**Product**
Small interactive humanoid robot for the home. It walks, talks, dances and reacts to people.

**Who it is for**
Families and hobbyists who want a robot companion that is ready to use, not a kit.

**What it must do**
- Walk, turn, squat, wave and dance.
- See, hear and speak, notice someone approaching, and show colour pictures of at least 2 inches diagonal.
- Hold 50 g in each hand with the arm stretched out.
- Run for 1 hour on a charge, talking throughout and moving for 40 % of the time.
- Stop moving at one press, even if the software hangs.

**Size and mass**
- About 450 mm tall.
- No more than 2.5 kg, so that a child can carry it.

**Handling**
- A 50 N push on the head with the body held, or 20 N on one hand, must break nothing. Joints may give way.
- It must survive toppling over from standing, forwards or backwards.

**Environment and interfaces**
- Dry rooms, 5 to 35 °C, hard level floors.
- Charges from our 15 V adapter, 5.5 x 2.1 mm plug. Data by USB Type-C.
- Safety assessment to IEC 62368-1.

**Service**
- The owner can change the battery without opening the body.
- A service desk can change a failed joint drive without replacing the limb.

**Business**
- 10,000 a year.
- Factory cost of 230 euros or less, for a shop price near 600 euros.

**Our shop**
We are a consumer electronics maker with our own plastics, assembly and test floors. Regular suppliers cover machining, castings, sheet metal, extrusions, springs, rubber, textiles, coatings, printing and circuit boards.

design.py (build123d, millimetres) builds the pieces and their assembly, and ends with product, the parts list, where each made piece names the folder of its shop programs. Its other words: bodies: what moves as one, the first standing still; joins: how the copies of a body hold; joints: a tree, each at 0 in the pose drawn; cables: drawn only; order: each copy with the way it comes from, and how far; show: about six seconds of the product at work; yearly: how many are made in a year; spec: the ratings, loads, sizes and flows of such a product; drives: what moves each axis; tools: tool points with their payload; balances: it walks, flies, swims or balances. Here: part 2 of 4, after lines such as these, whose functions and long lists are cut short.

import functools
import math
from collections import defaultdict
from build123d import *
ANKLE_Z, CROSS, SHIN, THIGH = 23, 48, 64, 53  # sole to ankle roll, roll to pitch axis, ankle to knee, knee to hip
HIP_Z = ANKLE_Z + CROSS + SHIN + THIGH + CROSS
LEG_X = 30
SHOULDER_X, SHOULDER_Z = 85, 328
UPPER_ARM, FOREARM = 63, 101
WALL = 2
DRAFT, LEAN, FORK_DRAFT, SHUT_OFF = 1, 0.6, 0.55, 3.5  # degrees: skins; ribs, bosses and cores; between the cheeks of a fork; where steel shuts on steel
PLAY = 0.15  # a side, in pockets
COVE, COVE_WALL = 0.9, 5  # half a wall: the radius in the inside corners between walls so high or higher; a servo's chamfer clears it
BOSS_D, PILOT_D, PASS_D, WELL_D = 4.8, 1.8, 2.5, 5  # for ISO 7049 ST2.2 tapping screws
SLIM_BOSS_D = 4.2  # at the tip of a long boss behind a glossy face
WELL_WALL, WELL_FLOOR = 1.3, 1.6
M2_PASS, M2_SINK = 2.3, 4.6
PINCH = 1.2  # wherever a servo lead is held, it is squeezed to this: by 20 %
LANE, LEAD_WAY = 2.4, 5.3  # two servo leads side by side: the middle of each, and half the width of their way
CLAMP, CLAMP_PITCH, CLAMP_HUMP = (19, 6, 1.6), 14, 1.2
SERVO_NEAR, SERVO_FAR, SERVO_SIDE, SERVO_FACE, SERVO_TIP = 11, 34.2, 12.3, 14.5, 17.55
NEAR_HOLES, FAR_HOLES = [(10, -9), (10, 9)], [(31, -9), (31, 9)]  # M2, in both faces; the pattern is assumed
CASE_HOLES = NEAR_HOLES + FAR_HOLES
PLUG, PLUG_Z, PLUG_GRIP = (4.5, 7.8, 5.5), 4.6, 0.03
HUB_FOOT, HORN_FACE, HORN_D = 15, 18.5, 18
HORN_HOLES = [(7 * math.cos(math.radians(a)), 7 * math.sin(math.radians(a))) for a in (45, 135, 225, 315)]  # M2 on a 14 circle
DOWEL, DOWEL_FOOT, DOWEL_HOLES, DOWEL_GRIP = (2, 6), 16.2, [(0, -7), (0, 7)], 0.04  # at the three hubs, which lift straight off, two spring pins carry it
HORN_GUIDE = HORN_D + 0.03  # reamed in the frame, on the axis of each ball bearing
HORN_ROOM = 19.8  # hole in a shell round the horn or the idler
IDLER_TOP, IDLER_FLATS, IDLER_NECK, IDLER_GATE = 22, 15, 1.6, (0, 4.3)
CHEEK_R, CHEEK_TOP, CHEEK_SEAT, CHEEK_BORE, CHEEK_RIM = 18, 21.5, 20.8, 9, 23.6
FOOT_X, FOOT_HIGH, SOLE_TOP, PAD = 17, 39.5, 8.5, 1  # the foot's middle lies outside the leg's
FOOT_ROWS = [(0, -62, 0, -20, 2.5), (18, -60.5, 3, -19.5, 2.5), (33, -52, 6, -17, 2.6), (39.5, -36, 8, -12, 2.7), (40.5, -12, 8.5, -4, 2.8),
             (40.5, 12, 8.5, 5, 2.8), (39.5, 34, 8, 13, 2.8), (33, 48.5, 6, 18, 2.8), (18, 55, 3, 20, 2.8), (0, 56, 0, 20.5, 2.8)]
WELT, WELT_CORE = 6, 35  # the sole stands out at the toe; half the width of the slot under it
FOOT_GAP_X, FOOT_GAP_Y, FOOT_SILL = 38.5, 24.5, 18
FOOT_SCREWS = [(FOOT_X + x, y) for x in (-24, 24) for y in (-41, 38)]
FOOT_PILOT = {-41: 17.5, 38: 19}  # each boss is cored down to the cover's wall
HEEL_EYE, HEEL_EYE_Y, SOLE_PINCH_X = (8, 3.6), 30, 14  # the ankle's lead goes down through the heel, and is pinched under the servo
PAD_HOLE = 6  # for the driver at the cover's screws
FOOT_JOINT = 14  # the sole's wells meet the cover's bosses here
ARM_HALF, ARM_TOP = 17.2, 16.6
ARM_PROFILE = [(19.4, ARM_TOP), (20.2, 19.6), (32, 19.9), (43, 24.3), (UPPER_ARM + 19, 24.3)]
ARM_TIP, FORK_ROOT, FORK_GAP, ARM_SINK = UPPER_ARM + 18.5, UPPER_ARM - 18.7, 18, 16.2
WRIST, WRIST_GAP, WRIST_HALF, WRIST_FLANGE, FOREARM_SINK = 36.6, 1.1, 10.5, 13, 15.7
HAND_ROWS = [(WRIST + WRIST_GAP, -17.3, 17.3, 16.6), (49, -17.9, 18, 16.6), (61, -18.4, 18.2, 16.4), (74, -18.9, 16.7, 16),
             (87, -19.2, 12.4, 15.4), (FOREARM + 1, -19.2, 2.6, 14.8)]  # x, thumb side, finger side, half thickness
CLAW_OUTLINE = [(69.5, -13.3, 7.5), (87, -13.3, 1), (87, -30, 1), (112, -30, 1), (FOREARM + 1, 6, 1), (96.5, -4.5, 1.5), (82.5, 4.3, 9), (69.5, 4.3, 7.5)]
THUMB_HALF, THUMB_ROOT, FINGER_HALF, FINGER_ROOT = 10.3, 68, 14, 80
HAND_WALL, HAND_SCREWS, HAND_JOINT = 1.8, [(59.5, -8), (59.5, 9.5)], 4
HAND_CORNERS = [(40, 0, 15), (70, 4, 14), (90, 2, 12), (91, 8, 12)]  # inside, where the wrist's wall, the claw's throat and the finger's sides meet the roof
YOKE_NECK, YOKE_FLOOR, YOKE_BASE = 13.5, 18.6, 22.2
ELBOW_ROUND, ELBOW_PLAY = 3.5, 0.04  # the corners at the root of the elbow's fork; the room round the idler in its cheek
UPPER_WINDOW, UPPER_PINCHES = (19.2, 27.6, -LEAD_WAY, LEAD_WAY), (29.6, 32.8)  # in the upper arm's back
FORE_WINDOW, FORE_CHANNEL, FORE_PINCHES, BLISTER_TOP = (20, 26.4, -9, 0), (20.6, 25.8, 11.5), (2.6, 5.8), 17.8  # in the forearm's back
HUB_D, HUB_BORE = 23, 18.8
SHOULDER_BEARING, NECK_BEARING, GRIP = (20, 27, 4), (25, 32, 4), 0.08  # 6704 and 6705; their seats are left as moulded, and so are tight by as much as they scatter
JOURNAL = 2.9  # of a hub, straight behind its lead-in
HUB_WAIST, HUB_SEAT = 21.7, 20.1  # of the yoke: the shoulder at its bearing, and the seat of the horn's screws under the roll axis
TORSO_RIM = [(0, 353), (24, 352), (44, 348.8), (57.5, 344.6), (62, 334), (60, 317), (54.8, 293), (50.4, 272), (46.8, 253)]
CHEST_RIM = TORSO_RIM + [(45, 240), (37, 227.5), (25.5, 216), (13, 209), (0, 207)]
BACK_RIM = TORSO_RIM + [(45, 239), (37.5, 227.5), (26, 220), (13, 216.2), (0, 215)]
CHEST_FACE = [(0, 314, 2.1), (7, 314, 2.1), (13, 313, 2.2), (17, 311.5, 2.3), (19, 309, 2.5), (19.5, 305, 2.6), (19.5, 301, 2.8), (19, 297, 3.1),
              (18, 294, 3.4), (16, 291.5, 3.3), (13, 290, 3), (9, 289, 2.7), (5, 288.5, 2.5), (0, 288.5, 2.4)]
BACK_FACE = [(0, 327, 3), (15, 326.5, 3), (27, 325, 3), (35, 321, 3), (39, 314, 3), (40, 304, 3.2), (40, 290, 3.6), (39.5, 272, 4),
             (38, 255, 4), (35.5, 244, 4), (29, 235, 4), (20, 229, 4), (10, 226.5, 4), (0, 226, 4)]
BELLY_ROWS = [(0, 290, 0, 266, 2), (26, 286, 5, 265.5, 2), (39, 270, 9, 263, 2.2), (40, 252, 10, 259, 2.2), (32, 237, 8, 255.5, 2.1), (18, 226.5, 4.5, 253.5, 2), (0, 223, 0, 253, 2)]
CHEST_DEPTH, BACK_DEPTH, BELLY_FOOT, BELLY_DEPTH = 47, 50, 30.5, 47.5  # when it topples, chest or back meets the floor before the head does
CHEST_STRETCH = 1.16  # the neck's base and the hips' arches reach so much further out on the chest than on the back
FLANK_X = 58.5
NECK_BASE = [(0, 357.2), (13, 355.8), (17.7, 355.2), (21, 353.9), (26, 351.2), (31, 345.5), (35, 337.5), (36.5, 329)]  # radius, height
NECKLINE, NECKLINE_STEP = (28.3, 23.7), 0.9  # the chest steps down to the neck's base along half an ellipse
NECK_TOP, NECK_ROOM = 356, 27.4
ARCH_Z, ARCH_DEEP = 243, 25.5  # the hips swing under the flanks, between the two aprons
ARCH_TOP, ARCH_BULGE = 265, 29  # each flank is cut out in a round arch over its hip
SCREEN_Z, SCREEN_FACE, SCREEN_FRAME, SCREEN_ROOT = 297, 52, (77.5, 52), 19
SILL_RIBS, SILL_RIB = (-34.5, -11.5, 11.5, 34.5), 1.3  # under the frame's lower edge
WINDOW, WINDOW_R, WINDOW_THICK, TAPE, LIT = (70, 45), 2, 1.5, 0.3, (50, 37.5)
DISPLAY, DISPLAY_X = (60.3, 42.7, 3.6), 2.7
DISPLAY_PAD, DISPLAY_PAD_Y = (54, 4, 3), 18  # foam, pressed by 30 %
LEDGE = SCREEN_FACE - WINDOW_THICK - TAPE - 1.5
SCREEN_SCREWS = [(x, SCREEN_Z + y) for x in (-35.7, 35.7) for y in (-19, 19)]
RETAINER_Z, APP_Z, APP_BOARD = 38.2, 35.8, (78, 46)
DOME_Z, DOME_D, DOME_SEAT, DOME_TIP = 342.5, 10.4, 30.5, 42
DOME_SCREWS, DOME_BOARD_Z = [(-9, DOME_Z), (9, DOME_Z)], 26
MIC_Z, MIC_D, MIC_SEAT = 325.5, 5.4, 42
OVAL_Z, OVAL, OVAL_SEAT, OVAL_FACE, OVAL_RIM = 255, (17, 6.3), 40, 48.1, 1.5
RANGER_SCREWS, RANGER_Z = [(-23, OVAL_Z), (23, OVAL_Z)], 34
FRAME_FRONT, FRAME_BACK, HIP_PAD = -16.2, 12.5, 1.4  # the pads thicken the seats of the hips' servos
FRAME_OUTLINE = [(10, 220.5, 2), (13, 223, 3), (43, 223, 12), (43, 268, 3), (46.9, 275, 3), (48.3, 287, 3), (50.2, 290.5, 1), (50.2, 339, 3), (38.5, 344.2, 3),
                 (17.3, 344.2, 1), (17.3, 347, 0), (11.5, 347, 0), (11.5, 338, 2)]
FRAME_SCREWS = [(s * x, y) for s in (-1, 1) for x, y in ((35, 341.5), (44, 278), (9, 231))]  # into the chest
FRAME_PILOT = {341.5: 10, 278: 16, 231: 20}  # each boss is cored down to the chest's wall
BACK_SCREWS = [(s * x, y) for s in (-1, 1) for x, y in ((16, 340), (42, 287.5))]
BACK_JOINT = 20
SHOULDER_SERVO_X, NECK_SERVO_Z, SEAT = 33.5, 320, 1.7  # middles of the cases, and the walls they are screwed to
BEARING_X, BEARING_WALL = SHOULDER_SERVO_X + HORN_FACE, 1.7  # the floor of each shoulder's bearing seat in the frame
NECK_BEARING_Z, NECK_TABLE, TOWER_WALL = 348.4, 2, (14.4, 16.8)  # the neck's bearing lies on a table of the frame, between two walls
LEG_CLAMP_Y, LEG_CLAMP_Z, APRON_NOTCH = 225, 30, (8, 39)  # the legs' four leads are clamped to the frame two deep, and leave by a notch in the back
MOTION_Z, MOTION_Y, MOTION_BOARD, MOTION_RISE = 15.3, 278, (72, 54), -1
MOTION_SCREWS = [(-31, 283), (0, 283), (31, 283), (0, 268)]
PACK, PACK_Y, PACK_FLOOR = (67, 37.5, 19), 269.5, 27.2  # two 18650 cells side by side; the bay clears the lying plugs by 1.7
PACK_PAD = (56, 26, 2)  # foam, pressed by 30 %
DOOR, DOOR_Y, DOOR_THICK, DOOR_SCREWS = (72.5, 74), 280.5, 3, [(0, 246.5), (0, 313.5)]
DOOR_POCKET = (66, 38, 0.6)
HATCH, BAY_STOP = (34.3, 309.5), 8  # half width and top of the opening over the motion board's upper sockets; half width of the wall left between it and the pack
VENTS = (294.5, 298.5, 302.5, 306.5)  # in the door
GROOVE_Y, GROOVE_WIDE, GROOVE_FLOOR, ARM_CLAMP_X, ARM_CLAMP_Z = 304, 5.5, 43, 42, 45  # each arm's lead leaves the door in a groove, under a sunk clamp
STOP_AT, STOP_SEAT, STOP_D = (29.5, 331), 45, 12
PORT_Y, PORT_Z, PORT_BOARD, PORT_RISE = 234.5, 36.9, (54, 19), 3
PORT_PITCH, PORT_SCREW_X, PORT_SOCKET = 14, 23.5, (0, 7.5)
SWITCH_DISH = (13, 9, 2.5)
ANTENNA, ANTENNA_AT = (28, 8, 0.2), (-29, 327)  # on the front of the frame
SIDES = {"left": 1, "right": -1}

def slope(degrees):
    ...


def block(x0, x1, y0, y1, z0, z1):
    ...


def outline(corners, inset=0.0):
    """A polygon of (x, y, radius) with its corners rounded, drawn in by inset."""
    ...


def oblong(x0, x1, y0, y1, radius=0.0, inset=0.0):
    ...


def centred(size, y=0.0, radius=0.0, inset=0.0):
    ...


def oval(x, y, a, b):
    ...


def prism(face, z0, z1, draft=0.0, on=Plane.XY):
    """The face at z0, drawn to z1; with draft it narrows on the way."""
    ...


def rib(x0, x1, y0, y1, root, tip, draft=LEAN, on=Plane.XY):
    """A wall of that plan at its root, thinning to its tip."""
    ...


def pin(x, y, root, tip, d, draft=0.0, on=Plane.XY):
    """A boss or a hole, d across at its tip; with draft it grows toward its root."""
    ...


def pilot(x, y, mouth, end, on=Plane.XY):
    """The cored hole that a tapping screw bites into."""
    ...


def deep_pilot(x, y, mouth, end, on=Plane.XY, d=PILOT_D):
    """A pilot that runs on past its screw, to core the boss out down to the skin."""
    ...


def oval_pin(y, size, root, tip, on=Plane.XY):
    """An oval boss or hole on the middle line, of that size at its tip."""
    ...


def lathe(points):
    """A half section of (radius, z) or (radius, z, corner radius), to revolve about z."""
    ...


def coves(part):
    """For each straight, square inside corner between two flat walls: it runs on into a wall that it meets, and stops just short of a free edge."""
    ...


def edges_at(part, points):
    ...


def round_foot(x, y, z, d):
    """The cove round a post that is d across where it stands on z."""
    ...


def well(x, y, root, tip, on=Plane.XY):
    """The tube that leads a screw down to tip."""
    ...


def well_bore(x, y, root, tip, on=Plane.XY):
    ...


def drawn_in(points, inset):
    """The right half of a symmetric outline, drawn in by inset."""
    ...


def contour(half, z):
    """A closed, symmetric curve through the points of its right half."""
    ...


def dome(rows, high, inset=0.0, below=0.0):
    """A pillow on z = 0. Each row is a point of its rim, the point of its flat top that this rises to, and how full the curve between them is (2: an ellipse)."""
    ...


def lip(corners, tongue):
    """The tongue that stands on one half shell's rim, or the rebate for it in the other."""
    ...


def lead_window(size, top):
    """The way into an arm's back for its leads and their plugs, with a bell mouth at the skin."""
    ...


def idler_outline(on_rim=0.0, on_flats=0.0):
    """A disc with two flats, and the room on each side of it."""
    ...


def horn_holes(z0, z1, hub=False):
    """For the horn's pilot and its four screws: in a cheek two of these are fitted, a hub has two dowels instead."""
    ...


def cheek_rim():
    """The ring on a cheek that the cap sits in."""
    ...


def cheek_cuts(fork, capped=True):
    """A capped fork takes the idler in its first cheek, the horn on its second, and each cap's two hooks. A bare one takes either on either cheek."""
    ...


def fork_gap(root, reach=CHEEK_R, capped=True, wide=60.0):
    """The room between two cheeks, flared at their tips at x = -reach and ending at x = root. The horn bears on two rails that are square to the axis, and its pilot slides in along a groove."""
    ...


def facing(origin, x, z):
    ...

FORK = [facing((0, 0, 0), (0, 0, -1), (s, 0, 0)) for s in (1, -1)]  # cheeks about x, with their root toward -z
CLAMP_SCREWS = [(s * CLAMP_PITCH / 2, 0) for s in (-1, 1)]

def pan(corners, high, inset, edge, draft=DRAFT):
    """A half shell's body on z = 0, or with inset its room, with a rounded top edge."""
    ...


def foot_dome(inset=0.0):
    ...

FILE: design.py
def foot_plan(inset, welt, z):
    """The cover's rim drawn in by inset, with the toe drawn out by welt."""
    toe = FOOT_ROWS[0][1]
    return Pos(FOOT_X, 0) * contour([(x, y - welt * max(y / toe, 0) ** 2) for x, y in drawn_in([r[:2] for r in FOOT_ROWS], inset)], z)


def foot_gap():
    return prism(oblong(-40, FOOT_GAP_X + 0.4, -FOOT_GAP_Y - 0.4, FOOT_GAP_Y + 0.4, 1.5), FOOT_HIGH + 6, FOOT_SILL, 1.5)


def heel_eye():
    """For the ankle's lead, which is slid into it on edge; it opens upward like a funnel."""
    rows = [(FOOT_SILL, 0), (31.5, 0.2), (34, 0.5), (FOOT_HIGH + 6, 6)]
    funnel = Solid.make_loft([Pos(0, 0, z) * centred(HEEL_EYE, HEEL_EYE_Y, 1.6, -wider).outer_wire() for z, wider in rows], ruled=True)
    return funnel.fuse(rib(-1.3, 1.3, FOOT_GAP_Y - 2, HEEL_EYE_Y, FOOT_HIGH + 6, FOOT_SILL + 6, DRAFT))


def make_foot_cover_left():
    with BuildPart() as cover:
        add(foot_dome())
        add(foot_dome(WALL).cut(*(pin(x, y, FOOT_HIGH + 2, FOOT_JOINT, SLIM_BOSS_D, FORK_DRAFT) for x, y in FOOT_SCREWS)), mode=Mode.SUBTRACT)
        add([deep_pilot(x, y, FOOT_JOINT, FOOT_JOINT + FOOT_PILOT[y]) for x, y in FOOT_SCREWS], mode=Mode.SUBTRACT)
        add([foot_gap(), heel_eye()], mode=Mode.SUBTRACT)
    return cover.part


def make_foot_cover_right():
    return mirror(make_foot_cover_left(), Plane.YZ)


SOLE_DECK = PAD + WALL


def sole_body():
    """Upright at its foot, and sloping over the welt to the cover's rim."""
    rows = [(PAD, -0.5, WELT), (SOLE_TOP - 2.4, -0.3, WELT), (SOLE_TOP, 0.1, 0.4)]
    return Solid.make_loft([foot_plan(grow, welt, z) for z, grow, welt in rows], ruled=True)


def sole_room():
    with BuildPart() as room:
        add(Solid.make_loft([foot_plan(inset, 0, z) for z, inset in ((SOLE_DECK, WALL), (SOLE_TOP + 1, WALL - 0.25))], ruled=True))
        fillet(room.edges().group_by(Axis.Z)[0], COVE)
    return room.solid()


def welt_core(grow=0.0):
    """The slot that hollows the welt from below."""
    toe = FOOT_ROWS[0][1]
    band = Solid.make_loft([foot_plan(inset - grow, WELT, z) for z, inset in ((0, 1.3), (SOLE_TOP - 3.3 + grow, 1.5))], ruled=True)
    inside = Solid.make_loft([foot_plan(inset + grow, 0, z) for z, inset in ((-1, 0.2), (SOLE_TOP, -0.1))], ruled=True)
    return band.cut(inside) & rib(FOOT_X - WELT_CORE - grow, FOOT_X + WELT_CORE + grow, toe - 20, 0, 0, SOLE_TOP, DRAFT)


def make_sole_plate_left():
    """A tray that is flat underneath for the pad; its ribs and the seat of the ankle roll servo stand inside the cover."""
    top, side, end = ANKLE_Z + SERVO_SIDE, SERVO_FACE + SEAT + 0.3, SERVO_FAR + PLAY
    ribs = [rib(-40, 80, y - 0.7, y + 0.7, PAD, SOLE_TOP - 0.5) for y in (-52, -28, 27, 46)] + [rib(-40, 80, y - 0.7, y + 0.7, PAD, SOLE_TOP - 2) for y in (-7, 7)]
    ribs += [rib(x - 0.7, x + 0.7, -80, 80, PAD, SOLE_TOP - 2.2) for x in (0, 26)]
    with BuildPart() as seat:
        add(block(-8, end + 9, -side - 7, side + 7, SOLE_DECK - 1, SOLE_DECK))
        add([rib(17, end + WALL, s * (SERVO_FACE - 0.1), s * (side + 0.35), SOLE_DECK - 0.5, top) for s in (-1, 1)])
        add(rib(end - 0.05, end + WALL + 0.25, -side - 0.15, side + 0.15, SOLE_DECK - 0.5, top - 0.5))
        add([rib(x - 0.8, x + 0.8, -SERVO_FACE + 2, SERVO_FACE - 2, SOLE_DECK - 0.5, ANKLE_Z - SERVO_SIDE) for x in (0, 26)])
        add(rib(SOLE_PINCH_X - 0.8, SOLE_PINCH_X + 0.8, -9, 9, SOLE_DECK - 0.5, ANKLE_Z - SERVO_SIDE - PINCH))
        add(coves(seat.part))
    with BuildPart() as sole:
        add(sole_body())
        add(sole_room().cut(*ribs), mode=Mode.SUBTRACT)
        add([well(x, y, SOLE_DECK - 1, FOOT_JOINT) for x, y in FOOT_SCREWS])
        add([round_foot(x, y, SOLE_DECK, WELL_D + 2 * WELL_WALL + 2 * (FOOT_JOINT - SOLE_DECK) * slope(LEAN)) for x, y in FOOT_SCREWS])
        add(seat.part)
        add([rib(FOOT_X + s * 36.6, FOOT_X + s * 38.2, y - 4, y + 4, SOLE_DECK - 0.5, SOLE_TOP + 1.5) for s in (-1, 1) for y in (-18, 18)])  # locate the cover
        add([block(FOOT_X + s * 37.6, FOOT_X + s * 39, y - 3.8, y + 3.8, SOLE_DECK - 0.5, SOLE_TOP - 0.2) for s in (-1, 1) for y in (-18, 18)])
        add([welt_core(), *(well_bore(x, y, 0, FOOT_JOINT) for x, y in FOOT_SCREWS)], mode=Mode.SUBTRACT)
        add([pin(x, ANKLE_Z + y, s * 20, s * z, d, on=Plane.XZ) for x, y in FAR_HOLES for s in (-1, 1) for z, d in ((SERVO_FACE + SEAT, M2_SINK), (SERVO_FACE - 1, M2_PASS))], mode=Mode.SUBTRACT)
    return sole.part


def make_sole_plate_right():
    return mirror(make_sole_plate_left(), Plane.YZ)


def pad_outline():
    return Pos(-FOOT_X, 0) * Face(foot_plan(0.5, 0, 0))


def make_sole_pad():
    with BuildPart() as pad:
        extrude(pad_outline(), PAD, dir=(0, 0, 1))
        add([pin(x - FOOT_X, y, 0, PAD, PAD_HOLE) for x, y in FOOT_SCREWS], mode=Mode.SUBTRACT)
    return pad.part


# ================================================================ Arms
UPPER_PLAN = [(-ARM_HALF, -ARM_HALF, ARM_HALF), (ARM_TIP, -ARM_HALF, ARM_HALF), (ARM_TIP, ARM_HALF, ARM_HALF), (-ARM_HALF, ARM_HALF, ARM_HALF)]
FOREARM_PLAN = [(-ARM_HALF, -ARM_HALF, ARM_HALF), (WRIST, -ARM_HALF, 0), (WRIST, ARM_HALF, 0), (-ARM_HALF, ARM_HALF, ARM_HALF)]
HUB_FACE = SHOULDER_SERVO_X + HORN_FACE - SHOULDER_X


def yoke_gap():
    return FORK[0] * fork_gap(YOKE_FLOOR)


def make_shoulder_yoke():
    """The roll axis is x; the hub below runs in the shoulder's ball bearing, and long screws draw it onto the pitch servo's horn."""
    journal, seat = (SHOULDER_BEARING[0] + GRIP) / 2, HUB_FACE + SHOULDER_BEARING[2] + 0.1
    waist = HUB_WAIST / 2
    with BuildPart() as yoke:
        add(block(-CHEEK_TOP, CHEEK_TOP, -YOKE_NECK, YOKE_NECK, -YOKE_BASE, 0))
        fillet(yoke.edges().filter_by(Axis.Y).group_by(Axis.Z)[0], 3.5)
        add(block(-30, 30, -30, 30, -YOKE_FLOOR, 0).fuse(rib(-30, 30, -YOKE_NECK, YOKE_NECK, -YOKE_FLOOR, -YOKE_BASE, 2 * DRAFT)), mode=Mode.INTERSECT)
        add(pin(0, 0, -CHEEK_TOP, CHEEK_TOP, 2 * CHEEK_R, on=Plane.YZ))
        add([cheek * cheek_rim() for cheek in FORK])
        add(pin(0, 0, -YOKE_FLOOR, -YOKE_BASE, 2 * YOKE_NECK + 3, DRAFT))
        revolve(lathe([(0, HUB_FACE), (journal - 0.2, HUB_FACE), (journal, seat - JOURNAL), (journal, seat), (waist, seat),
                       (waist + 0.1, -YOKE_BASE - 1.2), (waist + 1.3, -YOKE_BASE), (0, -YOKE_BASE)]), Axis.Z)
        add(yoke_gap(), mode=Mode.SUBTRACT)
        add(cheek_cuts(FORK), mode=Mode.SUBTRACT)
        add(pin(0, 0, -YOKE_FLOOR + 1, -HUB_SEAT, HUB_BORE, LEAN), mode=Mode.SUBTRACT)
        add([pin(0, 0, -HUB_SEAT, HUB_FACE, CHEEK_BORE, LEAN), *(pin(x, y, -HUB_SEAT, HUB_FACE, M2_PASS, LEAN) for x, y in HORN_HOLES)], mode=Mode.SUBTRACT)
        add([pin(x, y, HUB_FACE, seat, DOWEL[0]) for x, y in DOWEL_HOLES], mode=Mode.SUBTRACT)
        add([pin(*at, -HUB_SEAT, end, 2.6, LEAN) for x, y in DOWEL_HOLES for at, end in (((x, y), seat), ((y, x), HUB_FACE + WALL))], mode=Mode.SUBTRACT)  # cored out between the screws
    return yoke.part


def upper_arm_body(inset=0.0):
    """Low under the yoke, then stepping and ramping up to the elbow's cheek."""
    (_, z0), (x1, z1), (x2, z2), (x3, z3), (x4, z4) = ARM_PROFILE
    side = outline([(x1 - 0.8, 0, 0), (x1, z1, 0), (x2, z2, 9), (x3, z3, 12), (x4 + 2, z4, 0), (x4 + 2, 0, 0)], inset)
    with BuildPart() as raised:
        add(prism(outline(UPPER_PLAN, inset), 0, 30, DRAFT))
        add(prism(side, -20, 20, on=Plane.XZ).fuse(block(x1 + inset, x4, -20, 20, 0, 5)), mode=Mode.INTERSECT)
        crown = [e for e in raised.edges() if e.bounding_box().min.Z > z0 and e.bounding_box().size.X > 1]
        fillet(crown, 2.6 - inset)
    low = pan(UPPER_PLAN, ARM_TOP - bool(inset) * (ARM_TOP - SERVO_FACE - WALL) * inset / WALL, inset, 2.6 - inset)
    return low & block(-20, x1 + 4, -20, 20, 0, 30), raised.solid()


def elbow_gap():
    """Where the forearm swings; its root is rounded into the cheek, and leans for the mould's shut-off"""
    return prism(outline([(FORK_ROOT - (FORK_GAP + 4) * slope(SHUT_OFF), -4, 0), (FORK_ROOT, FORK_GAP, ELBOW_ROUND), (120, FORK_GAP, 0), (120, -4, 0)]), -40, 40, on=Plane.XZ)


def servo_ribs(places):
    """Ribs from an arm's side walls to the servo's sides."""
    return [rib(x - 0.7, x + 0.7, s * (SERVO_SIDE + PLAY), s * (ARM_HALF - 1.2), SERVO_FACE + 0.1, 2.5) for x in places for s in (-1, 1)]


def upper_window():
    return lead_window(UPPER_WINDOW, ARM_PROFILE[1][1])


def upper_arm(front):
    """Closes round the shoulder roll servo, whose axis is z, and is one cheek of the elbow's fork."""
    elbow, roof = Pos(UPPER_ARM, 0), ARM_PROFILE[-1][1] - WALL
    with BuildPart() as shell:
        add(list(upper_arm_body()))
        add(list(upper_arm_body(WALL)), mode=Mode.SUBTRACT)
        add(rib(FORK_ROOT - WALL - 0.7, FORK_ROOT + 1.2, -ARM_HALF + 1.2, ARM_HALF - 1.2, roof + 0.3, 0))
        add([rib(FORK_ROOT - 1, UPPER_ARM - short, s * y - 0.7, s * y + 0.7, roof + 0.3, FORK_GAP - ELBOW_ROUND) for y, short in ((3.5, 9), (10.4, 1)) for s in (-1, 1)])
        add(servo_ribs((4, 15)))
        add([pin(x, y, ARM_PROFILE[1][1] - 1, SERVO_FACE, 7.2) for x, y in FAR_HOLES])
        add(elbow * pin(0, 0, roof + 0.3, HORN_FACE, HORN_D + 4.4, LEAN))
        add(lip(UPPER_PLAN, front) & block(-20, FORK_ROOT - (3.3 if front else 3), -20, 20, -2, 2), mode=Mode.ADD if front else Mode.SUBTRACT)
        add(elbow_gap(), mode=Mode.SUBTRACT)
        add(pin(0, 0, ARM_TOP, SERVO_FACE, HORN_ROOM), mode=Mode.SUBTRACT)
        add([pin(x, y, 25, z, d, lean) for x, y in FAR_HOLES for z, d, lean in ((ARM_SINK, M2_SINK, LEAN), (SERVO_FACE, M2_PASS, 0))], mode=Mode.SUBTRACT)
        if front:
            seat = [(HORN_FACE, 0.4), (CHEEK_SEAT - 0.4, 0.3), (CHEEK_SEAT, ELBOW_PLAY), (IDLER_TOP + 0.05, ELBOW_PLAY)]  # a lead-in, then snug on the round ends of the idler's flange, which centre it both ways
            loft([elbow * Pos(0, 0, z) * idler_outline(room, room + 0.1) for z, room in seat], ruled=True, mode=Mode.SUBTRACT)
        else:
            add([elbow * pin(0, 0, 25, CHEEK_SEAT, HUB_BORE, LEAN), *(elbow * hole for hole in horn_holes(HORN_FACE, CHEEK_SEAT)), upper_window()], mode=Mode.SUBTRACT)
            add([rib(x - 0.65, x + 0.65, -LEAD_WAY - 1.2, LEAD_WAY + 1.2, ARM_PROFILE[1][1] - 1, SERVO_FACE + PINCH) for x in UPPER_PINCHES])  # the screws beside them draw these onto both leads
    return shell.part


def make_upper_arm_front():
    return upper_arm(front=True)


def make_upper_arm_back():
    return upper_arm(front=False)


def forearm_body(inset=0.0):
    with BuildPart() as body:
        add(prism(outline(FOREARM_PLAN, inset), 0, ARM_TOP - inset * (ARM_TOP - SERVO_FACE) / WALL, DRAFT))
        fillet(body.edges().group_by(Axis.Z)[-1].sort_by(Axis.X)[:-1], 4 - 1.25 * inset)
    return body.solid()


def wrist_core(inset):
    return rib(WRIST - 4, WRIST + 9, inset - WRIST_HALF, WRIST_HALF - inset, 0, WRIST_HALF - inset)


def forearm_window():
    return lead_window(FORE_WINDOW, ARM_TOP).cut(blister())


def blister():
    """The roof of the channel that leads from the forearm's window to the servo's socket."""
    start, end, reach = FORE_CHANNEL
    with BuildPart() as roof:
        add(prism(oblong(start - 1.6, end + 1.6, FORE_WINDOW[3] + 0.5, reach + 1.7, 1.5), ARM_TOP - 1, BLISTER_TOP, 3))
        fillet(roof.edges().group_by(Axis.Z)[-1], 0.8)
    return roof.solid()


def blister_room():
    """Its two ribs pinch the lead against the servo's case; its mouth is rounded."""
    (start, end, reach), mouth, roof = FORE_CHANNEL, FORE_WINDOW[3], BLISTER_TOP - 1.5
    side = outline([(mouth - 1, SERVO_FACE - 1, 0), (reach, SERVO_FACE - 1, 0), (reach, roof, 0), (mouth + 0.9, roof, 0.8), (mouth + 0.4, roof + 0.5, 0), (mouth - 1, roof + 0.5, 0)])
    ribs = [block(start, end, y - 0.6, y + 0.6, SERVO_FACE + PINCH, BLISTER_TOP) for y in FORE_PINCHES]
    return prism(side, start, end, on=Plane.YZ).cut(*ribs)


def forearm(front):
    """Closes round the elbow servo, whose axis is z; the claw's end wall lies in the square groove at its wrist."""
    flange = WRIST + WRIST_GAP + HAND_WALL + 0.1
    with BuildPart() as shell:
        add(forearm_body())
        add(forearm_body(WALL), mode=Mode.SUBTRACT)
        add(rib(WRIST - 1, flange + 1, -WRIST_HALF, WRIST_HALF, 0, WRIST_HALF))
        add(rib(WRIST - 1, WRIST + WRIST_GAP - 0.1, -WRIST_FLANGE, WRIST_FLANGE, 0, WRIST_FLANGE - 0.5))
        add(rib(flange, flange + WALL, -WRIST_FLANGE, WRIST_FLANGE, 0, WRIST_FLANGE - 0.5))
        add(servo_ribs((4, 15, 30)))
        add(lip(FOREARM_PLAN, front) & block(-20, WRIST - (3.3 if front else 3), -20, 20, -2, 2), mode=Mode.ADD if front else Mode.SUBTRACT)
        add(wrist_core(1.7), mode=Mode.SUBTRACT)
        add(pin(0, 0, ARM_TOP, SERVO_FACE, HORN_ROOM), mode=Mode.SUBTRACT)
        add([pin(x, y, ARM_TOP, z, d) for x, y in NEAR_HOLES for z, d in ((FOREARM_SINK, M2_SINK), (SERVO_FACE, M2_PASS))], mode=Mode.SUBTRACT)
        if not front:
            add(blister())
            add([forearm_window(), blister_room()], mode=Mode.SUBTRACT)
    return shell.part


def make_forearm_front():
    return forearm(front=True)


def make_forearm_back():
    return forearm(front=False)

@functools.cache
def hand_body(inset=0.0):
    """The palm, lofted from the forearm's section, less the claw's opening and the steps down to thumb and finger."""
    sections = []
    for x, thumb, finger, high in HAND_ROWS:
        lean, low = high * slope(DRAFT), -2 * bool(inset)
        corners = [(thumb, low - inset, 0), (finger, low - inset, 0), (finger - lean, high, 4.2), (thumb + lean, high, 4.2)]
        sections.append(Plane.YZ.offset(x - 1) * outline(corners, inset).outer_wire())
    start = HAND_ROWS[0][0] + inset
    wrist = prism(outline([(20, -9, 0), (start - 9 * slope(LEAN), -9, 0), (start + 21 * slope(LEAN), 21, 0), (20, 21, 0)]), -30, 30, on=Plane.XZ)
    claw = prism(outline(CLAW_OUTLINE, -inset - 20 * slope(DRAFT)), 20, -4, DRAFT)
    steps = [prism(outline([(root - 2.5, 20, 0), (root + 2, high, 3), (110, high - 1, 0), (110, 20, 0)], -inset), start, end, on=Plane.XZ)
             for root, high, start, end in ((THUMB_ROOT, THUMB_HALF, 5 - inset, 30), (FINGER_ROOT, FINGER_HALF, -30, 8))]
    return Solid.make_loft(sections).cut(wrist, claw, *steps)


def hand_room():
    with BuildPart() as room:
        add(hand_body(HAND_WALL))
        fillet(edges_at(room.part, HAND_CORNERS), COVE)
    return room.solid()


def wrist_window():
    return rib(WRIST, WRIST + 4.5, -WRIST_HALF - 0.74, WRIST_HALF + 0.74, -2, WRIST_HALF + 0.05, SHUT_OFF)


def claw_half(front):
    """x runs from the elbow, the long finger lies toward +y."""
    with BuildPart() as half:
        add(hand_body())
        add(hand_room(), mode=Mode.SUBTRACT)
        add([well(x, y, 15.2, HAND_JOINT) if front else pin(x, y, 15.2, -HAND_JOINT, BOSS_D, LEAN) for x, y in HAND_SCREWS])
        fillet(edges_at(half.part, [(x, y, ARM_TOP - HAND_WALL) for x, y in HAND_SCREWS]), COVE / 2)
        add([well_bore(x, y, 18, HAND_JOINT) if front else pilot(x, y, -HAND_JOINT, 12) for x, y in HAND_SCREWS], mode=Mode.SUBTRACT)
        add(wrist_window(), mode=Mode.SUBTRACT)
    return half.part


def make_left_claw_front():
    return claw_half(front=True)


def make_left_claw_back():
    return mirror(claw_half(front=False), Plane.XZ)


def make_right_claw_front():
    return mirror(claw_half(front=True), Plane.XZ)


def make_right_claw_back():
    return claw_half(front=False)


# ================================================================ Torso
UPRIGHT = Plane((0, 0, 0), x_dir=(0, 0, -1), z_dir=(0, 1, 0))  # its z runs up the torso
ACROSS = Plane.YZ  # its z runs across the torso, its x up, its y out of the shell


@functools.cache
def trunk(front, inset=0.0):
    """The chest or the back on z = 0, with the neckline, the belly and the flat flanks; with inset, the room inside."""
    rows = [(*rim, *face) for rim, face in (zip(CHEST_RIM, CHEST_FACE) if front else zip(BACK_RIM, BACK_FACE))]
    below = float(bool(inset))
    base = [(r, z - 1.1 * inset) if z > 350 else (r - inset, z - inset * 0.3) for r, z in NECK_BASE]
    with BuildPart() as neck:
        with BuildSketch():
            with BuildLine():
                Line(*base[:2])
                Spline(*base[1:])
                Polyline(base[-1], (base[-1][0] - 4, 321), (0, 321), base[0])
            make_face()
        revolve(axis=Axis.Y, revolution_arc=-180)
    side = FLANK_X - inset
    flanks = prism(outline([(-side - 5 * slope(DRAFT), -5, 0), (side + 5 * slope(DRAFT), -5, 0), (side - 60 * slope(DRAFT), 60, 0), (60 * slope(DRAFT) - side, 60, 0)]), -400, -200, on=Plane.XZ)
    belly = [Pos(0, 0, BELLY_FOOT) * dome(BELLY_ROWS, BELLY_DEPTH - BELLY_FOOT, inset)] if front else []
    body, base = dome(rows, CHEST_DEPTH if front else BACK_DEPTH, inset, below) & flanks, neck.solid()
    if front:
        neckline = oval_pin(NECK_TOP, (NECKLINE[0] + inset, NECKLINE[1] + inset / 2), 60, -2)
        body, base = body.cut(neckline.cut(dome(rows, CHEST_DEPTH, inset + NECKLINE_STEP, 1.5))), scale(base, (1, 1, CHEST_STRETCH), about=(0, 0, 0), mode=Mode.PRIVATE)
    return body.fuse(base, *belly)


def hip_arch(stretch=1.0):
    deep, bulge = stretch * ARCH_DEEP, stretch * ARCH_BULGE
    side = outline([(ARCH_Z - 5, -3, 0), (ARCH_TOP + 0.5, -3, 0), (ARCH_TOP - 2, bulge, 11), (ARCH_Z + 6.5, bulge, 8), (ARCH_Z, deep, 0), (ARCH_Z - 5, deep - 1, 0)])
    return prism(oblong(-80, 80, 190, ARCH_Z + 2), -3, deep, 1.2).fuse(*(prism(side, s * 33, s * 80, on=ACROSS) for s in (-1, 1)))


def hub_openings():
    """The three hubs run in bearings of the frame, and pass the shells clear."""
    shoulders = [pin(SHOULDER_Z, 0, s * (FLANK_X - 4), s * (FLANK_X + 1), HUB_WAIST + 1.3, on=ACROSS) for s in (-1, 1)]
    return shoulders + [pin(0, 0, NECK_TOP - 5, NECK_TOP + 4, NECK_ROOM, on=UPRIGHT)]


def screen_frame(inset=0.0):
    flare = 4
    return prism(centred(SCREEN_FRAME, SCREEN_Z, 3.4, inset - SCREEN_ROOT * slope(flare)), SCREEN_FACE - SCREEN_ROOT, SCREEN_FACE - inset * (SCREEN_FACE - LEDGE) / WALL, flare)


def screen_room():
    with BuildPart() as room:
        add(screen_frame(WALL))
        fillet(room.edges().group_by(Axis.Z)[-1], COVE)
    return room.solid()


def chest_windows():
    """What the chest's outside opens on: screen, motion sensor, microphone and belly window."""
    seat = SCREEN_FACE - WINDOW_THICK - TAPE
    return [prism(centred(WINDOW, SCREEN_Z, WINDOW_R, -PLAY), seat, SCREEN_FACE + 1), prism(centred(LIT, SCREEN_Z, 1, -1.2), LEDGE - 0.3, SCREEN_FACE),
            pin(0, DOME_Z, SCREEN_FACE, DOME_SEAT - 0.3, DOME_D + 0.2, LEAN), pin(0, MIC_Z, SCREEN_FACE, MIC_SEAT - 0.3, 1.3),
            oval_pin(OVAL_Z, (OVAL[0] + 0.1, OVAL[1] + 0.1), SCREEN_FACE, OVAL_SEAT + 1.7)]


def rim_fins(fin):
    """Fins inside the chest's flanks; their tips stand inside the back and line the two up."""
    fins = []
    for a, b in zip(TORSO_RIM[5:7], TORSO_RIM[6:8]):
        placed = Pos(*((u + v) / 2 for u, v in zip(a, b))) * Rot(0, 0, math.degrees(math.atan2(b[0] - a[0], a[1] - b[1]))) * fin
        fins += [placed, placed.mirror(Plane.YZ)]
    return fins


def make_chest_shell():
    with BuildPart() as frame:
        add(screen_frame())
        fillet(frame.edges().group_by(Axis.Z)[-1], 0.9)
        sill = SCREEN_Z - SCREEN_FRAME[1] / 2
        add([rib(x - SILL_RIB / 2 - 0.2, x + SILL_RIB / 2 + 0.2, sill - 1.9, sill + 0.6, SCREEN_FACE - SCREEN_ROOT + 1, SCREEN_FACE - 1.5, DRAFT) for x in SILL_RIBS])
    inner = [pin(x, y, SCREEN_FACE, RETAINER_Z + 1.6, BOSS_D, LEAN) for x, y in SCREEN_SCREWS]
    posts = [pin(x, y, SCREEN_FACE, -FRAME_FRONT, BOSS_D, LEAN) for x, y in FRAME_SCREWS]
    inner += [pin(x, y, SCREEN_FACE, RANGER_Z + 1.5, BOSS_D, LEAN) for x, y in RANGER_SCREWS]
    inner += [pin(0, DOME_Z, SCREEN_FACE, DOME_SEAT, DOME_D + 3, LEAN), pin(0, MIC_Z, SCREEN_FACE, MIC_SEAT - 3, MIC_D + 2.4)]
    inner += [pin(x, y, SCREEN_FACE, DOME_BOARD_Z + 1, BOSS_D, LEAN) for x, y in DOME_SCREWS]
    inner += [oval_pin(OVAL_Z, (OVAL[0] + 1.7, OVAL[1] + 1.7), SCREEN_FACE, OVAL_SEAT + 2)]
    inner += [block(DISPLAY_X + s * (DISPLAY[0] / 2 + PLAY), DISPLAY_X + s * (DISPLAY[0] / 2 + 1.4), SCREEN_Z - 12, SCREEN_Z + 12, LEDGE - 2.8, LEDGE + 1) for s in (-1, 1)]
    inner += [block(x - 0.7, x + 0.7, SCREEN_Z + s * (DISPLAY[1] / 2 + PLAY), SCREEN_Z + s * 26, LEDGE - 2.8, LEDGE + 1) for x in (-20, 20) for s in (-1, 1)]
    with BuildPart() as shell:
        add([trunk(True), frame.solid()])
        add(trunk(True, WALL).fuse(screen_room()).cut(*inner, *posts, *rim_fins(rib(-4.1, 0, -0.8, 0.8, 24, -1))), mode=Mode.SUBTRACT)
        add([hip_arch(CHEST_STRETCH).cut(*posts), *hub_openings(), *chest_windows()], mode=Mode.SUBTRACT)
        add(pin(0, MIC_Z, MIC_SEAT, MIC_SEAT - 3, MIC_D), mode=Mode.SUBTRACT)
        add([pilot(x, y, RETAINER_Z + 1.6, LEDGE) for x, y in SCREEN_SCREWS], mode=Mode.SUBTRACT)
        add([pilot(x, y, -FRAME_FRONT, FRAME_PILOT[y] - FRAME_FRONT) for x, y in FRAME_SCREWS], mode=Mode.SUBTRACT)
        add([pilot(x, y, RANGER_Z + 1.5, RANGER_Z + 9.5) for x, y in RANGER_SCREWS], mode=Mode.SUBTRACT)
        add([pilot(x, y, DOME_BOARD_Z + 1, DOME_BOARD_Z + 7.2) for x, y in DOME_SCREWS], mode=Mode.SUBTRACT)
        add(rim_fins(block(-3.8, -2.4, -0.55, 0.55, -2, 0.5)))
    return shell.part


DOOR_SEAT = BACK_DEPTH - DOOR_THICK


def battery_bay(wall=0.0):
    with BuildPart() as bay:
        add(prism(centred(PACK, PACK_Y, 0.5, -0.8 - wall), BACK_DEPTH + 1, PACK_FLOOR - wall, LEAN))
        fillet(bay.edges().group_by(Axis.Z)[0], COVE + wall)
    return bay.solid()


def door_rebate(wall=0.0):
    return prism(centred(DOOR, DOOR_Y, 7, -PLAY - wall), DOOR_SEAT - wall, BACK_DEPTH + 1)


ARM_CLAMPS = [Pos(s * ARM_CLAMP_X, GROOVE_Y, ARM_CLAMP_Z) * Rot(0, 0, 90) for s in SIDES.values()]
ARM_CLAMP_SCREWS = [(s * ARM_CLAMP_X, GROOVE_Y + y) for s in SIDES.values() for y, _ in CLAMP_SCREWS]


def lead_groove(side, wall=0.0):
    """It runs from under the door to the flank, through the clamp's pocket. The clamp presses the lead on two ribs across its floor."""
    half, top = GROOVE_WIDE / 2 + wall, BACK_DEPTH + 1
    groove = prism(oblong(side * (HATCH[0] - 4 + wall), side * (FLANK_X + 2), GROOVE_Y - half, GROOVE_Y + half), GROOVE_FLOOR - wall, top, -LEAN)
    pocket = Pos(side * ARM_CLAMP_X, 0) * prism(centred(CLAMP[1::-1], GROOVE_Y, 2.5, -PLAY - wall), ARM_CLAMP_Z - wall, top, -LEAN)
    ribs = [block(x - 0.6, x + 0.6, GROOVE_Y - 5, GROOVE_Y + 5, GROOVE_FLOOR - 1, ARM_CLAMP_Z - PINCH) for x in (side * ARM_CLAMP_X - 1.5, side * ARM_CLAMP_X + 1.5)]
    return groove.fuse(pocket) if wall else groove.fuse(pocket).cut(*ribs)


def apron_notch():
    return prism(oblong(-APRON_NOTCH[0], APRON_NOTCH[0], 200, LEG_CLAMP_Y), ARCH_DEEP - 2, APRON_NOTCH[1], SHUT_OFF)


def switch_dish(wall=0.0):
    return Pos(-PORT_PITCH, 0) * prism(centred(SWITCH_DISH, PORT_Y, 3, -wall), BACK_DEPTH + 1, BACK_DEPTH - SWITCH_DISH[2] - wall, 3)


def back_windows():
    """Battery bay, the opening above it with room for finger and thumb at its plugs, lead grooves, ports and stop button"""
    bay_top, under = PACK_Y + PACK[1] / 2, BACK_DEPTH - 4.5
    cuts = [battery_bay(), door_rebate(), prism(oblong(-HATCH[0], HATCH[0], bay_top + 2.3, HATCH[1], 2), BACK_DEPTH, DOOR_SEAT - 1.7, LEAN)]
    cuts += [prism(oblong(s * BAY_STOP, s * (HATCH[0] - 0.4), bay_top - 4, bay_top + 6, 1.8), BACK_DEPTH, PACK_FLOOR + 1.5, SHUT_OFF) for s in (-1, 1)]
    cuts += [pin(PORT_PITCH, PORT_Y, BACK_DEPTH + 1, under, 8.7), prism(centred((9.6, 4), PORT_Y, 1.5), under, BACK_DEPTH + 1)]
    cuts += [switch_dish(), Pos(-PORT_PITCH, 0) * prism(centred((7, 4), PORT_Y, 0.6), under, BACK_DEPTH + 1)]
    cuts += [pin(*STOP_AT, BACK_DEPTH + 1, STOP_SEAT, STOP_D + 5.6, LEAN), pin(*STOP_AT, BACK_DEPTH + 1, STOP_SEAT - 1.7, STOP_D + 0.3)]
    return cuts + [lead_groove(s) for s in (-1, 1)]


def back_wells():
    return [well_bore(x, y, BACK_DEPTH + 1, BACK_JOINT) for x, y in BACK_SCREWS]


def make_back_shell():
    inner = [well(x, y, BACK_DEPTH + 1, BACK_JOINT) for x, y in BACK_SCREWS] + [battery_bay(1.6), door_rebate(1.6)]
    inner += [pin(x, y, BACK_DEPTH + 1, DOOR_SEAT - 7.5, BOSS_D, LEAN) for x, y in DOOR_SCREWS]
    inner += [pin(*STOP_AT, BACK_DEPTH + 1, STOP_SEAT - 1.6, STOP_D + 8.8, LEAN), switch_dish(1.5), *(lead_groove(s, 1.5) for s in (-1, 1))]
    inner += [pin(s * PORT_SCREW_X, PORT_Y, BACK_DEPTH + 1, PORT_Z, BOSS_D, LEAN) for s in (-1, 1)]
    inner += [pin(x, y, ARM_CLAMP_Z, ARM_CLAMP_Z - 7, BOSS_D, LEAN) for x, y in ARM_CLAMP_SCREWS]
    with BuildPart() as shell:
        add(trunk(False))
        add(trunk(False, WALL).cut(*inner), mode=Mode.SUBTRACT)
        add([hip_arch(), apron_notch(), *hub_openings()], mode=Mode.SUBTRACT)
        add(back_windows() + back_wells(), mode=Mode.SUBTRACT)
        add([pilot(x, y, DOOR_SEAT, DOOR_SEAT - 6.4) for x, y in DOOR_SCREWS], mode=Mode.SUBTRACT)
        add([pilot(x, y, ARM_CLAMP_Z, ARM_CLAMP_Z - 5.7) for x, y in ARM_CLAMP_SCREWS], mode=Mode.SUBTRACT)
        add([pilot(s * PORT_SCREW_X, PORT_Y, PORT_Z, PORT_Z + 10.5) for s in (-1, 1)], mode=Mode.SUBTRACT)
    return shell.part


def door_pocket(grow=0.0):
    return prism(centred(DOOR_POCKET, PACK_Y, 3, -grow), DOOR_SEAT, DOOR_SEAT + DOOR_POCKET[2] + grow, 2 * DRAFT)


def make_battery_door():
    with BuildPart() as door:
        add(prism(centred(DOOR, DOOR_Y, 7), DOOR_SEAT, BACK_DEPTH, 2))
        add([pin(x, y, BACK_DEPTH, z, d) for x, y in DOOR_SCREWS for z, d in ((DOOR_SEAT + 1.2, M2_SINK), (DOOR_SEAT, PASS_D))], mode=Mode.SUBTRACT)
        add(door_pocket(), mode=Mode.SUBTRACT)
        add([prism(centred((24, 1.6), PACK_Y + y, 0.7), BACK_DEPTH - 0.5, BACK_DEPTH) for y in (-4, 0, 4)], mode=Mode.SUBTRACT)  # grip
        add([prism(centred((40, 1.8), y, 0.8), BACK_DEPTH, DOOR_SEAT, DRAFT) for y in VENTS], mode=Mode.SUBTRACT)
    return door.part


def make_stop_button():
    # One piece, released; its red cap latches 2 further in, and a second push frees it
    high = BACK_DEPTH - STOP_SEAT - 0.4
    with BuildPart() as button:
        revolve(lathe([(0, -18), (5, -18), (5, -9), (STOP_D / 2, -9), (STOP_D / 2, 0), (STOP_D / 2 + 2.2, 0), (STOP_D / 2 + 2.2, 1.8, 0.6),
                       (STOP_D / 2 + 0.5, 1.8), (STOP_D / 2 + 0.5, high, 1.2), (0, high)]), Axis.Z)
    return button.part


def make_stop_button_nut():
    with BuildPart() as nut:
        with BuildSketch():
            RegularPolygon(7, 6, major_radius=False)
            Circle(STOP_D / 2, mode=Mode.SUBTRACT)
        extrude(amount=2)
    return nut.part


def make_battery():
    with BuildPart() as pack:
        extrude(Plane.YZ * oblong(-PACK[1] / 2, PACK[1] / 2, 0, PACK[2], 9), PACK[0] / 2, both=True)
    return pack.part


def make_battery_pad():
    with BuildPart() as pad:
        extrude(centred(PACK_PAD, radius=3), PACK_PAD[2])
    return pad.part


SHOULDER_WALL, NECK_SEAT = SHOULDER_SERVO_X + SERVO_FACE, NECK_SERVO_Z + SERVO_FACE
NECK_SEAT_END, NECK_SEAT_TOP, GUIDE_END = SERVO_FAR + 0.3, NECK_SEAT + 2.6, BEARING_X - 1
GATE_PAD = (0, NECK_SERVO_Z, FRAME_FRONT - 1.55)  # on the beam
POST_TIP = 7
FRAME_POSTS = [(x, y, BACK_JOINT, 3.3 if y > SHOULDER_Z else 4.6) for x, y in BACK_SCREWS] + [(x, y, MOTION_Z, 4.6) for x, y in MOTION_SCREWS]  # x, y, top, bore
FRAME_POSTS += [(x, LEG_CLAMP_Y, LEG_CLAMP_Z, 3.6) for x, _ in CLAMP_SCREWS]


def boss_foot(side):
    """What lies inside the face on which a bearing's housing starts."""
    return prism(outline([(side * (SHOULDER_WALL + 1.3), -20, 0), (side * (SHOULDER_WALL + 1.8), 20, 0), (0, 20, 0), (0, -20, 0)]), -360, -280, on=Plane.XZ)


def bearing_boss(side):
    """The housing of a shoulder's ball bearing; its lower corners run round the servo's upper screws."""
    r = SHOULDER_BEARING[1] / 2 + BEARING_WALL + 0.07
    plan = outline([(SHOULDER_Z + r, -r, r - 0.01), (SHOULDER_Z + r, r, r - 0.01), (SHOULDER_Z - r, r, 6), (SHOULDER_Z - r, -r, 6)])
    return prism(plan, side * (SHOULDER_WALL + 1), side * (BEARING_X + SHOULDER_BEARING[2]), LEAN, ACROSS).cut(boss_foot(side))


def spline_slot(side):
    """The servo's shaft slides in along it, behind the bearing's seat."""
    return prism(oblong(side * (SHOULDER_WALL - 1), side * (BEARING_X - 0.6), SHOULDER_Z - 3.6, SHOULDER_Z + 3.6), 20, 7, LEAN)


def bearing_bore(size, floor, guide, foot):
    """The seat of a bearing's outer ring, with a lead-in and a shoulder, and on the same axis the guide for the servo's horn, from foot.
    The horn goes on first: it centres the servo under the bearing while the servo's screws are tightened."""
    seat, mouth = (size[1] - GRIP) / 2, floor + size[2]
    return [(0, foot), (guide / 2, foot)], [(seat - 1.1, floor), (seat, floor), (seat, mouth - 0.4), (seat + 0.4, mouth + 0.2), (0, mouth + 0.2)]


def frame_side_holes(side, guide):
    """Through the wall that a shoulder servo is screwed to."""
    inner, outer, face = side * (SHOULDER_WALL - 0.3), side * (BEARING_X + 6), SHOULDER_WALL + SEAT
    holes = [pin(SHOULDER_Z - x, y, outer, inner, M2_PASS, on=ACROSS) for x, y in CASE_HOLES]
    sinks = [pin(SHOULDER_Z - x, y, outer, side * face, M2_SINK, on=ACROSS) for x, y in CASE_HOLES]
    below, above = bearing_bore(SHOULDER_BEARING, BEARING_X, guide, SHOULDER_WALL - 0.3)
    with BuildPart() as bore:
        revolve(lathe([*below, (guide / 2, GUIDE_END), (above[0][0], GUIDE_END), *above]), Axis.Z)
    return [*holes, *sinks, facing((0, SHOULDER_Z, 0), (0, 0, 1), (side, 0, 0)) * bore.solid()]


def frame_top_holes(guide):
    """Through the neck bearing's table, and the wall under it that the neck servo is screwed to."""
    inner, outer, table = NECK_SEAT - 0.4, NECK_BEARING_Z + NECK_BEARING[2] + 0.2, NECK_BEARING_Z - NECK_TABLE - 0.6
    holes = [pin(-x, y, outer, z, d, on=UPRIGHT) for x, y in CASE_HOLES for z, d in ((inner, M2_PASS), (NECK_SEAT + SEAT, M2_SINK))]
    below, above = bearing_bore(NECK_BEARING, NECK_BEARING_Z, guide, inner)
    with BuildPart() as bore:
        revolve(lathe([*below, (guide / 2, table), (above[0][0], table), *above]), Axis.Z)
    return [*holes, UPRIGHT * bore.solid()]


def table_foot():
    """What lies under the neck bearing's table."""
    under = NECK_BEARING_Z - NECK_TABLE
    return prism(outline([(under - 0.2, -30, 0), (under - 0.4, -SERVO_FACE, 0), (under + 0.2, 40, 0), (300, 40, 0), (300, -30, 0)]), -30, 30, on=ACROSS)


def neck_housing():
    """The ring round the neck's ball bearing, on its table."""
    r, foot = NECK_BEARING[1] / 2 + BEARING_WALL, NECK_BEARING_Z - NECK_TABLE - 1
    ring = pin(0, 0, foot, NECK_BEARING_Z + NECK_BEARING[2], 2 * r, LEAN, UPRIGHT)
    return ring.fuse(block(-r + 0.2, r - 0.2, foot, NECK_BEARING_Z, FRAME_FRONT - 0.1, 0)).cut(table_foot())


def post_cores(grow=0.0):
    """The posts are hollow from the front, up to their bosses."""
    return [pin(x, y, FRAME_FRONT - HIP_PAD, z - POST_TIP + grow, bore + 2 * grow, LEAN) for x, y, z, bore in FRAME_POSTS]


def make_torso_frame(guide=HORN_GUIDE):
    """A plate with the seats of five servos and three bearings, and the posts for the motion board, the legs' clamp and the back; z points to the back"""
    floor, top, pocket = -SERVO_FACE, HIP_Z + SERVO_FAR + PLAY, SERVO_SIDE + PLAY
    shelf = SHOULDER_Z - SERVO_FAR - PLAY
    plan = outline(FRAME_OUTLINE + [(-x, y, r) for x, y, r in FRAME_OUTLINE[::-1]])
    with BuildPart() as frame:
        add(prism(plan, FRAME_FRONT, floor))
        beam = block(-SHOULDER_WALL, SHOULDER_WALL, NECK_SERVO_Z - 12, SHOULDER_Z + 10.5, floor, -pocket).fuse(block(-31.5, 31.5, SHOULDER_Z, NECK_TOP, floor, -pocket))
        add(prism(plan, floor, -pocket) & beam)  # leads a push on the head to the shoulders' walls
        add([rib(-44, 44, top, top + 2.1, floor, FRAME_BACK), rib(-SHOULDER_WALL - 1, SHOULDER_WALL + 1, shelf - 2.1, shelf, floor, FRAME_BACK)])
        add(rib(-pocket - 2, pocket + 2, NECK_SEAT - 0.04, NECK_SEAT_TOP, floor, NECK_SEAT_END))
        add(pin(*GATE_PAD[:2], FRAME_FRONT, GATE_PAD[2], 4, 10))
        add([neck_housing(), rib(-CLAMP_PITCH / 2, CLAMP_PITCH / 2, LEG_CLAMP_Y - 1.25, LEG_CLAMP_Y + 1.25, floor, LEG_CLAMP_Z - 2 * PINCH)])  # the clamp presses the leads on this rib
        for s in (-1, 1):
            add(rib(s * TOWER_WALL[0], s * TOWER_WALL[1], NECK_SEAT - 2, NECK_BEARING_Z - NECK_TABLE + 0.6, floor, 5.5))
            add(rib(s * (SHOULDER_WALL - 0.04), s * (SHOULDER_WALL + 2.2), shelf - 2.1, SHOULDER_Z + 14.2, floor, FRAME_BACK))
            add(bearing_boss(s))
            add(rib(s * pocket, s * (pocket + 2.1), NECK_SERVO_Z - 12, NECK_SEAT + 0.6, floor, 16))
            add(rib(s * pocket, s * (pocket + 2.3), NECK_SERVO_Z + 2, NECK_SEAT + 0.8, floor, NECK_SEAT_END - 0.5))
            add(rib(s * (LEG_X - pocket), s * (LEG_X - pocket - 2), HIP_Z - 9, HIP_Z + 15, floor, FRAME_BACK))
            add(rib(s * (LEG_X - pocket), s * (LEG_X - pocket - 2), top - 6, shelf - 1, floor, FRAME_BACK))
            add(rib(s * (LEG_X - pocket), s * (LEG_X - pocket - 3.2), HIP_Z - 9, top + 1, floor, -PLUG_Z - PLUG[1] / 2 - 0.5))  # runs on under the plugs
            add(rib(s * 12.5, s * 42.9, HIP_Z + 2, top + 4, FRAME_FRONT, FRAME_FRONT - HIP_PAD, 2 * DRAFT))
            add(block(s * 21, s * SHOULDER_WALL, SHOULDER_Z - 29.7, SHOULDER_Z - 28.3, floor, -pocket))
        add([pin(x, y, floor, tip, d, LEAN) for x, y, z, bore in FRAME_POSTS for tip, d in ((z - POST_TIP + 1.5, bore + 2.4), (z, BOSS_D))])
        for x, y, z, _ in FRAME_POSTS:  # a post that stands close to a wall is tied to it
            if y > SHOULDER_Z:
                add(rib(math.copysign(pocket + 0.5, x), math.copysign(abs(x) - 0.2, x), NECK_SEAT, y - 0.8, floor, z - 0.5))
            for wall in (top, shelf - 2.1):
                if 0 < wall - y < 5:
                    add(rib(x - 3.1, x + 3.1, y + 1, wall + 0.9, floor, min(z - POST_TIP + 1.5, FRAME_BACK)))
        add(coves(frame.part))
        add([round_foot(x, y, floor, bore + 2.4 + 2 * (z - POST_TIP + 1.5 - floor) * slope(LEAN)) for x, y, z, bore in FRAME_POSTS if y < SHOULDER_Z])
        add([*post_cores(), *(pilot(x, y, z, z - POST_TIP + 1.3) for x, y, z, _ in FRAME_POSTS)], mode=Mode.SUBTRACT)
        add([pin(x, y, FRAME_FRONT, floor, PASS_D) for x, y in FRAME_SCREWS], mode=Mode.SUBTRACT)
        for s in (-1, 1):
            add(pin(s * LEG_X, HIP_Z, FRAME_FRONT - HIP_PAD, floor, HORN_ROOM), mode=Mode.SUBTRACT)
            add([pin(s * LEG_X + y, HIP_Z + x, FRAME_FRONT - HIP_PAD, z, d) for x, y in CASE_HOLES for z, d in ((FRAME_FRONT, M2_SINK), (floor, M2_PASS))], mode=Mode.SUBTRACT)
            add([*frame_side_holes(s, guide), spline_slot(s)], mode=Mode.SUBTRACT)
            add(prism(oblong(s * 8, s * 42, SHOULDER_Z - 27.5, SHOULDER_Z - 20.4, 2), FRAME_FRONT, floor), mode=Mode.SUBTRACT)  # ways for leads
        add([*frame_top_holes(guide), prism(oblong(-3.7, 3.7, NECK_SEAT - 1, NECK_SEAT + 4), 40, 0, LEAN)], mode=Mode.SUBTRACT)
        add(prism(centred((18, 20), HIP_Z + 13, 3), FRAME_FRONT, floor), mode=Mode.SUBTRACT)  # for a finger at the hips' plugs
    return frame.part


def make_screen_window():
    with BuildPart() as window:
        extrude(centred(WINDOW, radius=WINDOW_R), WINDOW_THICK)
    return window.part


def make_window_tape():
    with BuildPart() as tape:
        with BuildSketch():
            RectangleRounded(*WINDOW, WINDOW_R)
            RectangleRounded(*LIT, 0.5, mode=Mode.SUBTRACT)
        extrude(amount=TAPE)
    return tape.part


def make_display():
    with BuildPart() as panel:
        Box(*DISPLAY, align=(Align.CENTER, Align.CENTER, Align.MAX))
    return panel.part


def make_display_pad():
    with BuildPart() as pad:
        extrude(centred(DISPLAY_PAD, radius=1), DISPLAY_PAD[2])
    return pad.part


def make_display_retainer():
    """Presses the display against the chest's ledge, and spaces the application board from it"""
    top = RETAINER_Z + 1.6
    with BuildPart() as retainer:
        add(prism(centred((70, 40), SCREEN_Z, 3), top, RETAINER_Z, 2 * DRAFT))
        add([pin(x, y, top, APP_Z, BOSS_D + 0.3, LEAN) for x, y in SCREEN_SCREWS])
        add([rib(x - 3, x + 3, SCREEN_Z + s * 17.5, SCREEN_Z + s * 19, RETAINER_Z, APP_Z) for x in (-11, 11) for s in (-1, 1)])  # bear the board under its sockets
        add([rib(-27, 27, SCREEN_Z + s * (DISPLAY_PAD_Y - 1.1), SCREEN_Z + s * (DISPLAY_PAD_Y + 1.1), top, LEDGE - DISPLAY[2] - 0.7 * DISPLAY_PAD[2]) for s in (-1, 1)])
        add(prism(centred((52, 28), SCREEN_Z, 3), RETAINER_Z, top), mode=Mode.SUBTRACT)
        add([pin(x, y, APP_Z, top, PASS_D, LEAN) for x, y in SCREEN_SCREWS], mode=Mode.SUBTRACT)
    return retainer.part


def make_motion_sensor():
    """Pyroelectric module: its board, and the sensor under its own Fresnel dome."""
    top = DOME_BOARD_Z + 1
    with BuildPart() as sensor:
        add(prism(centred((23.5, 8), radius=2), DOME_BOARD_Z, top))
        revolve(lathe([(0, top), (3.8, top), (3.8, DOME_SEAT - 1), (DOME_D / 2, DOME_SEAT - 1), (DOME_D / 2, DOME_TIP, DOME_D / 2 - 0.3), (0, DOME_TIP)]), Axis.Z)
        add([pin(x, 0, DOME_BOARD_Z, top, PASS_D) for x, _ in DOME_SCREWS], mode=Mode.SUBTRACT)
    return sensor.part


def make_microphone():
    """A 4 mm electret capsule in its rubber boot."""
    with BuildPart() as capsule:
        add(pin(0, 0, MIC_SEAT, MIC_SEAT - 3.4, MIC_D - 0.06))
        add(pin(0, 0, MIC_SEAT, MIC_SEAT - 0.6, 2), mode=Mode.SUBTRACT)
    return capsule.part


def make_belly_window():
    """Dark to the eye, clear to the distance sensor behind it; its face lies inside a raised rim."""
    with BuildPart() as window:
        add(prism(oval(0, 0, OVAL[0] + 1.4, OVAL[1] + 1.4), OVAL_SEAT + 0.8, OVAL_SEAT + 2))
        loft([Pos(0, 0, z) * oval(0, 0, OVAL[0] - less, OVAL[1] - less) for z, less in ((OVAL_SEAT + 2, 0), (OVAL_FACE - 0.5, 0.1), (OVAL_FACE, 0.8))], ruled=True)
        loft([Pos(0, 0, z) * oval(0, 0, OVAL[0] - less, OVAL[1] - less) for z, less in ((OVAL_SEAT + 0.8, 1.4), (OVAL_FACE - 1.9, 1.5))], ruled=True, mode=Mode.SUBTRACT)
        fillet(window.edges().filter_by_position(Axis.Z, OVAL_FACE - 2, OVAL_FACE - 1.8), COVE)
        loft([Pos(0, 0, z) * oval(0, 0, OVAL[0] - less, OVAL[1] - less) for z, less in ((OVAL_FACE - 0.5, OVAL_RIM + 0.5), (OVAL_FACE, OVAL_RIM))], ruled=True, mode=Mode.SUBTRACT)
    return window.part


def make_distance_sensor():
    with BuildPart() as sensor:
        add(prism(centred((52, 9), radius=3), RANGER_Z, RANGER_Z + 1.5))
        add(prism(centred((34, 9), radius=1), RANGER_Z, OVAL_SEAT + 0.8))
        add([pin(x, 0, OVAL_SEAT, OVAL_SEAT + 3, 6) for x in (-6, 6)])
        add([pin(x, 0, RANGER_Z, RANGER_Z + 1.5, PASS_D) for x, _ in RANGER_SCREWS], mode=Mode.SUBTRACT)
    return sensor.part


def make_antenna():
    with BuildPart() as antenna:
        extrude(centred(ANTENNA, radius=1), ANTENNA[2])
    return antenna.part
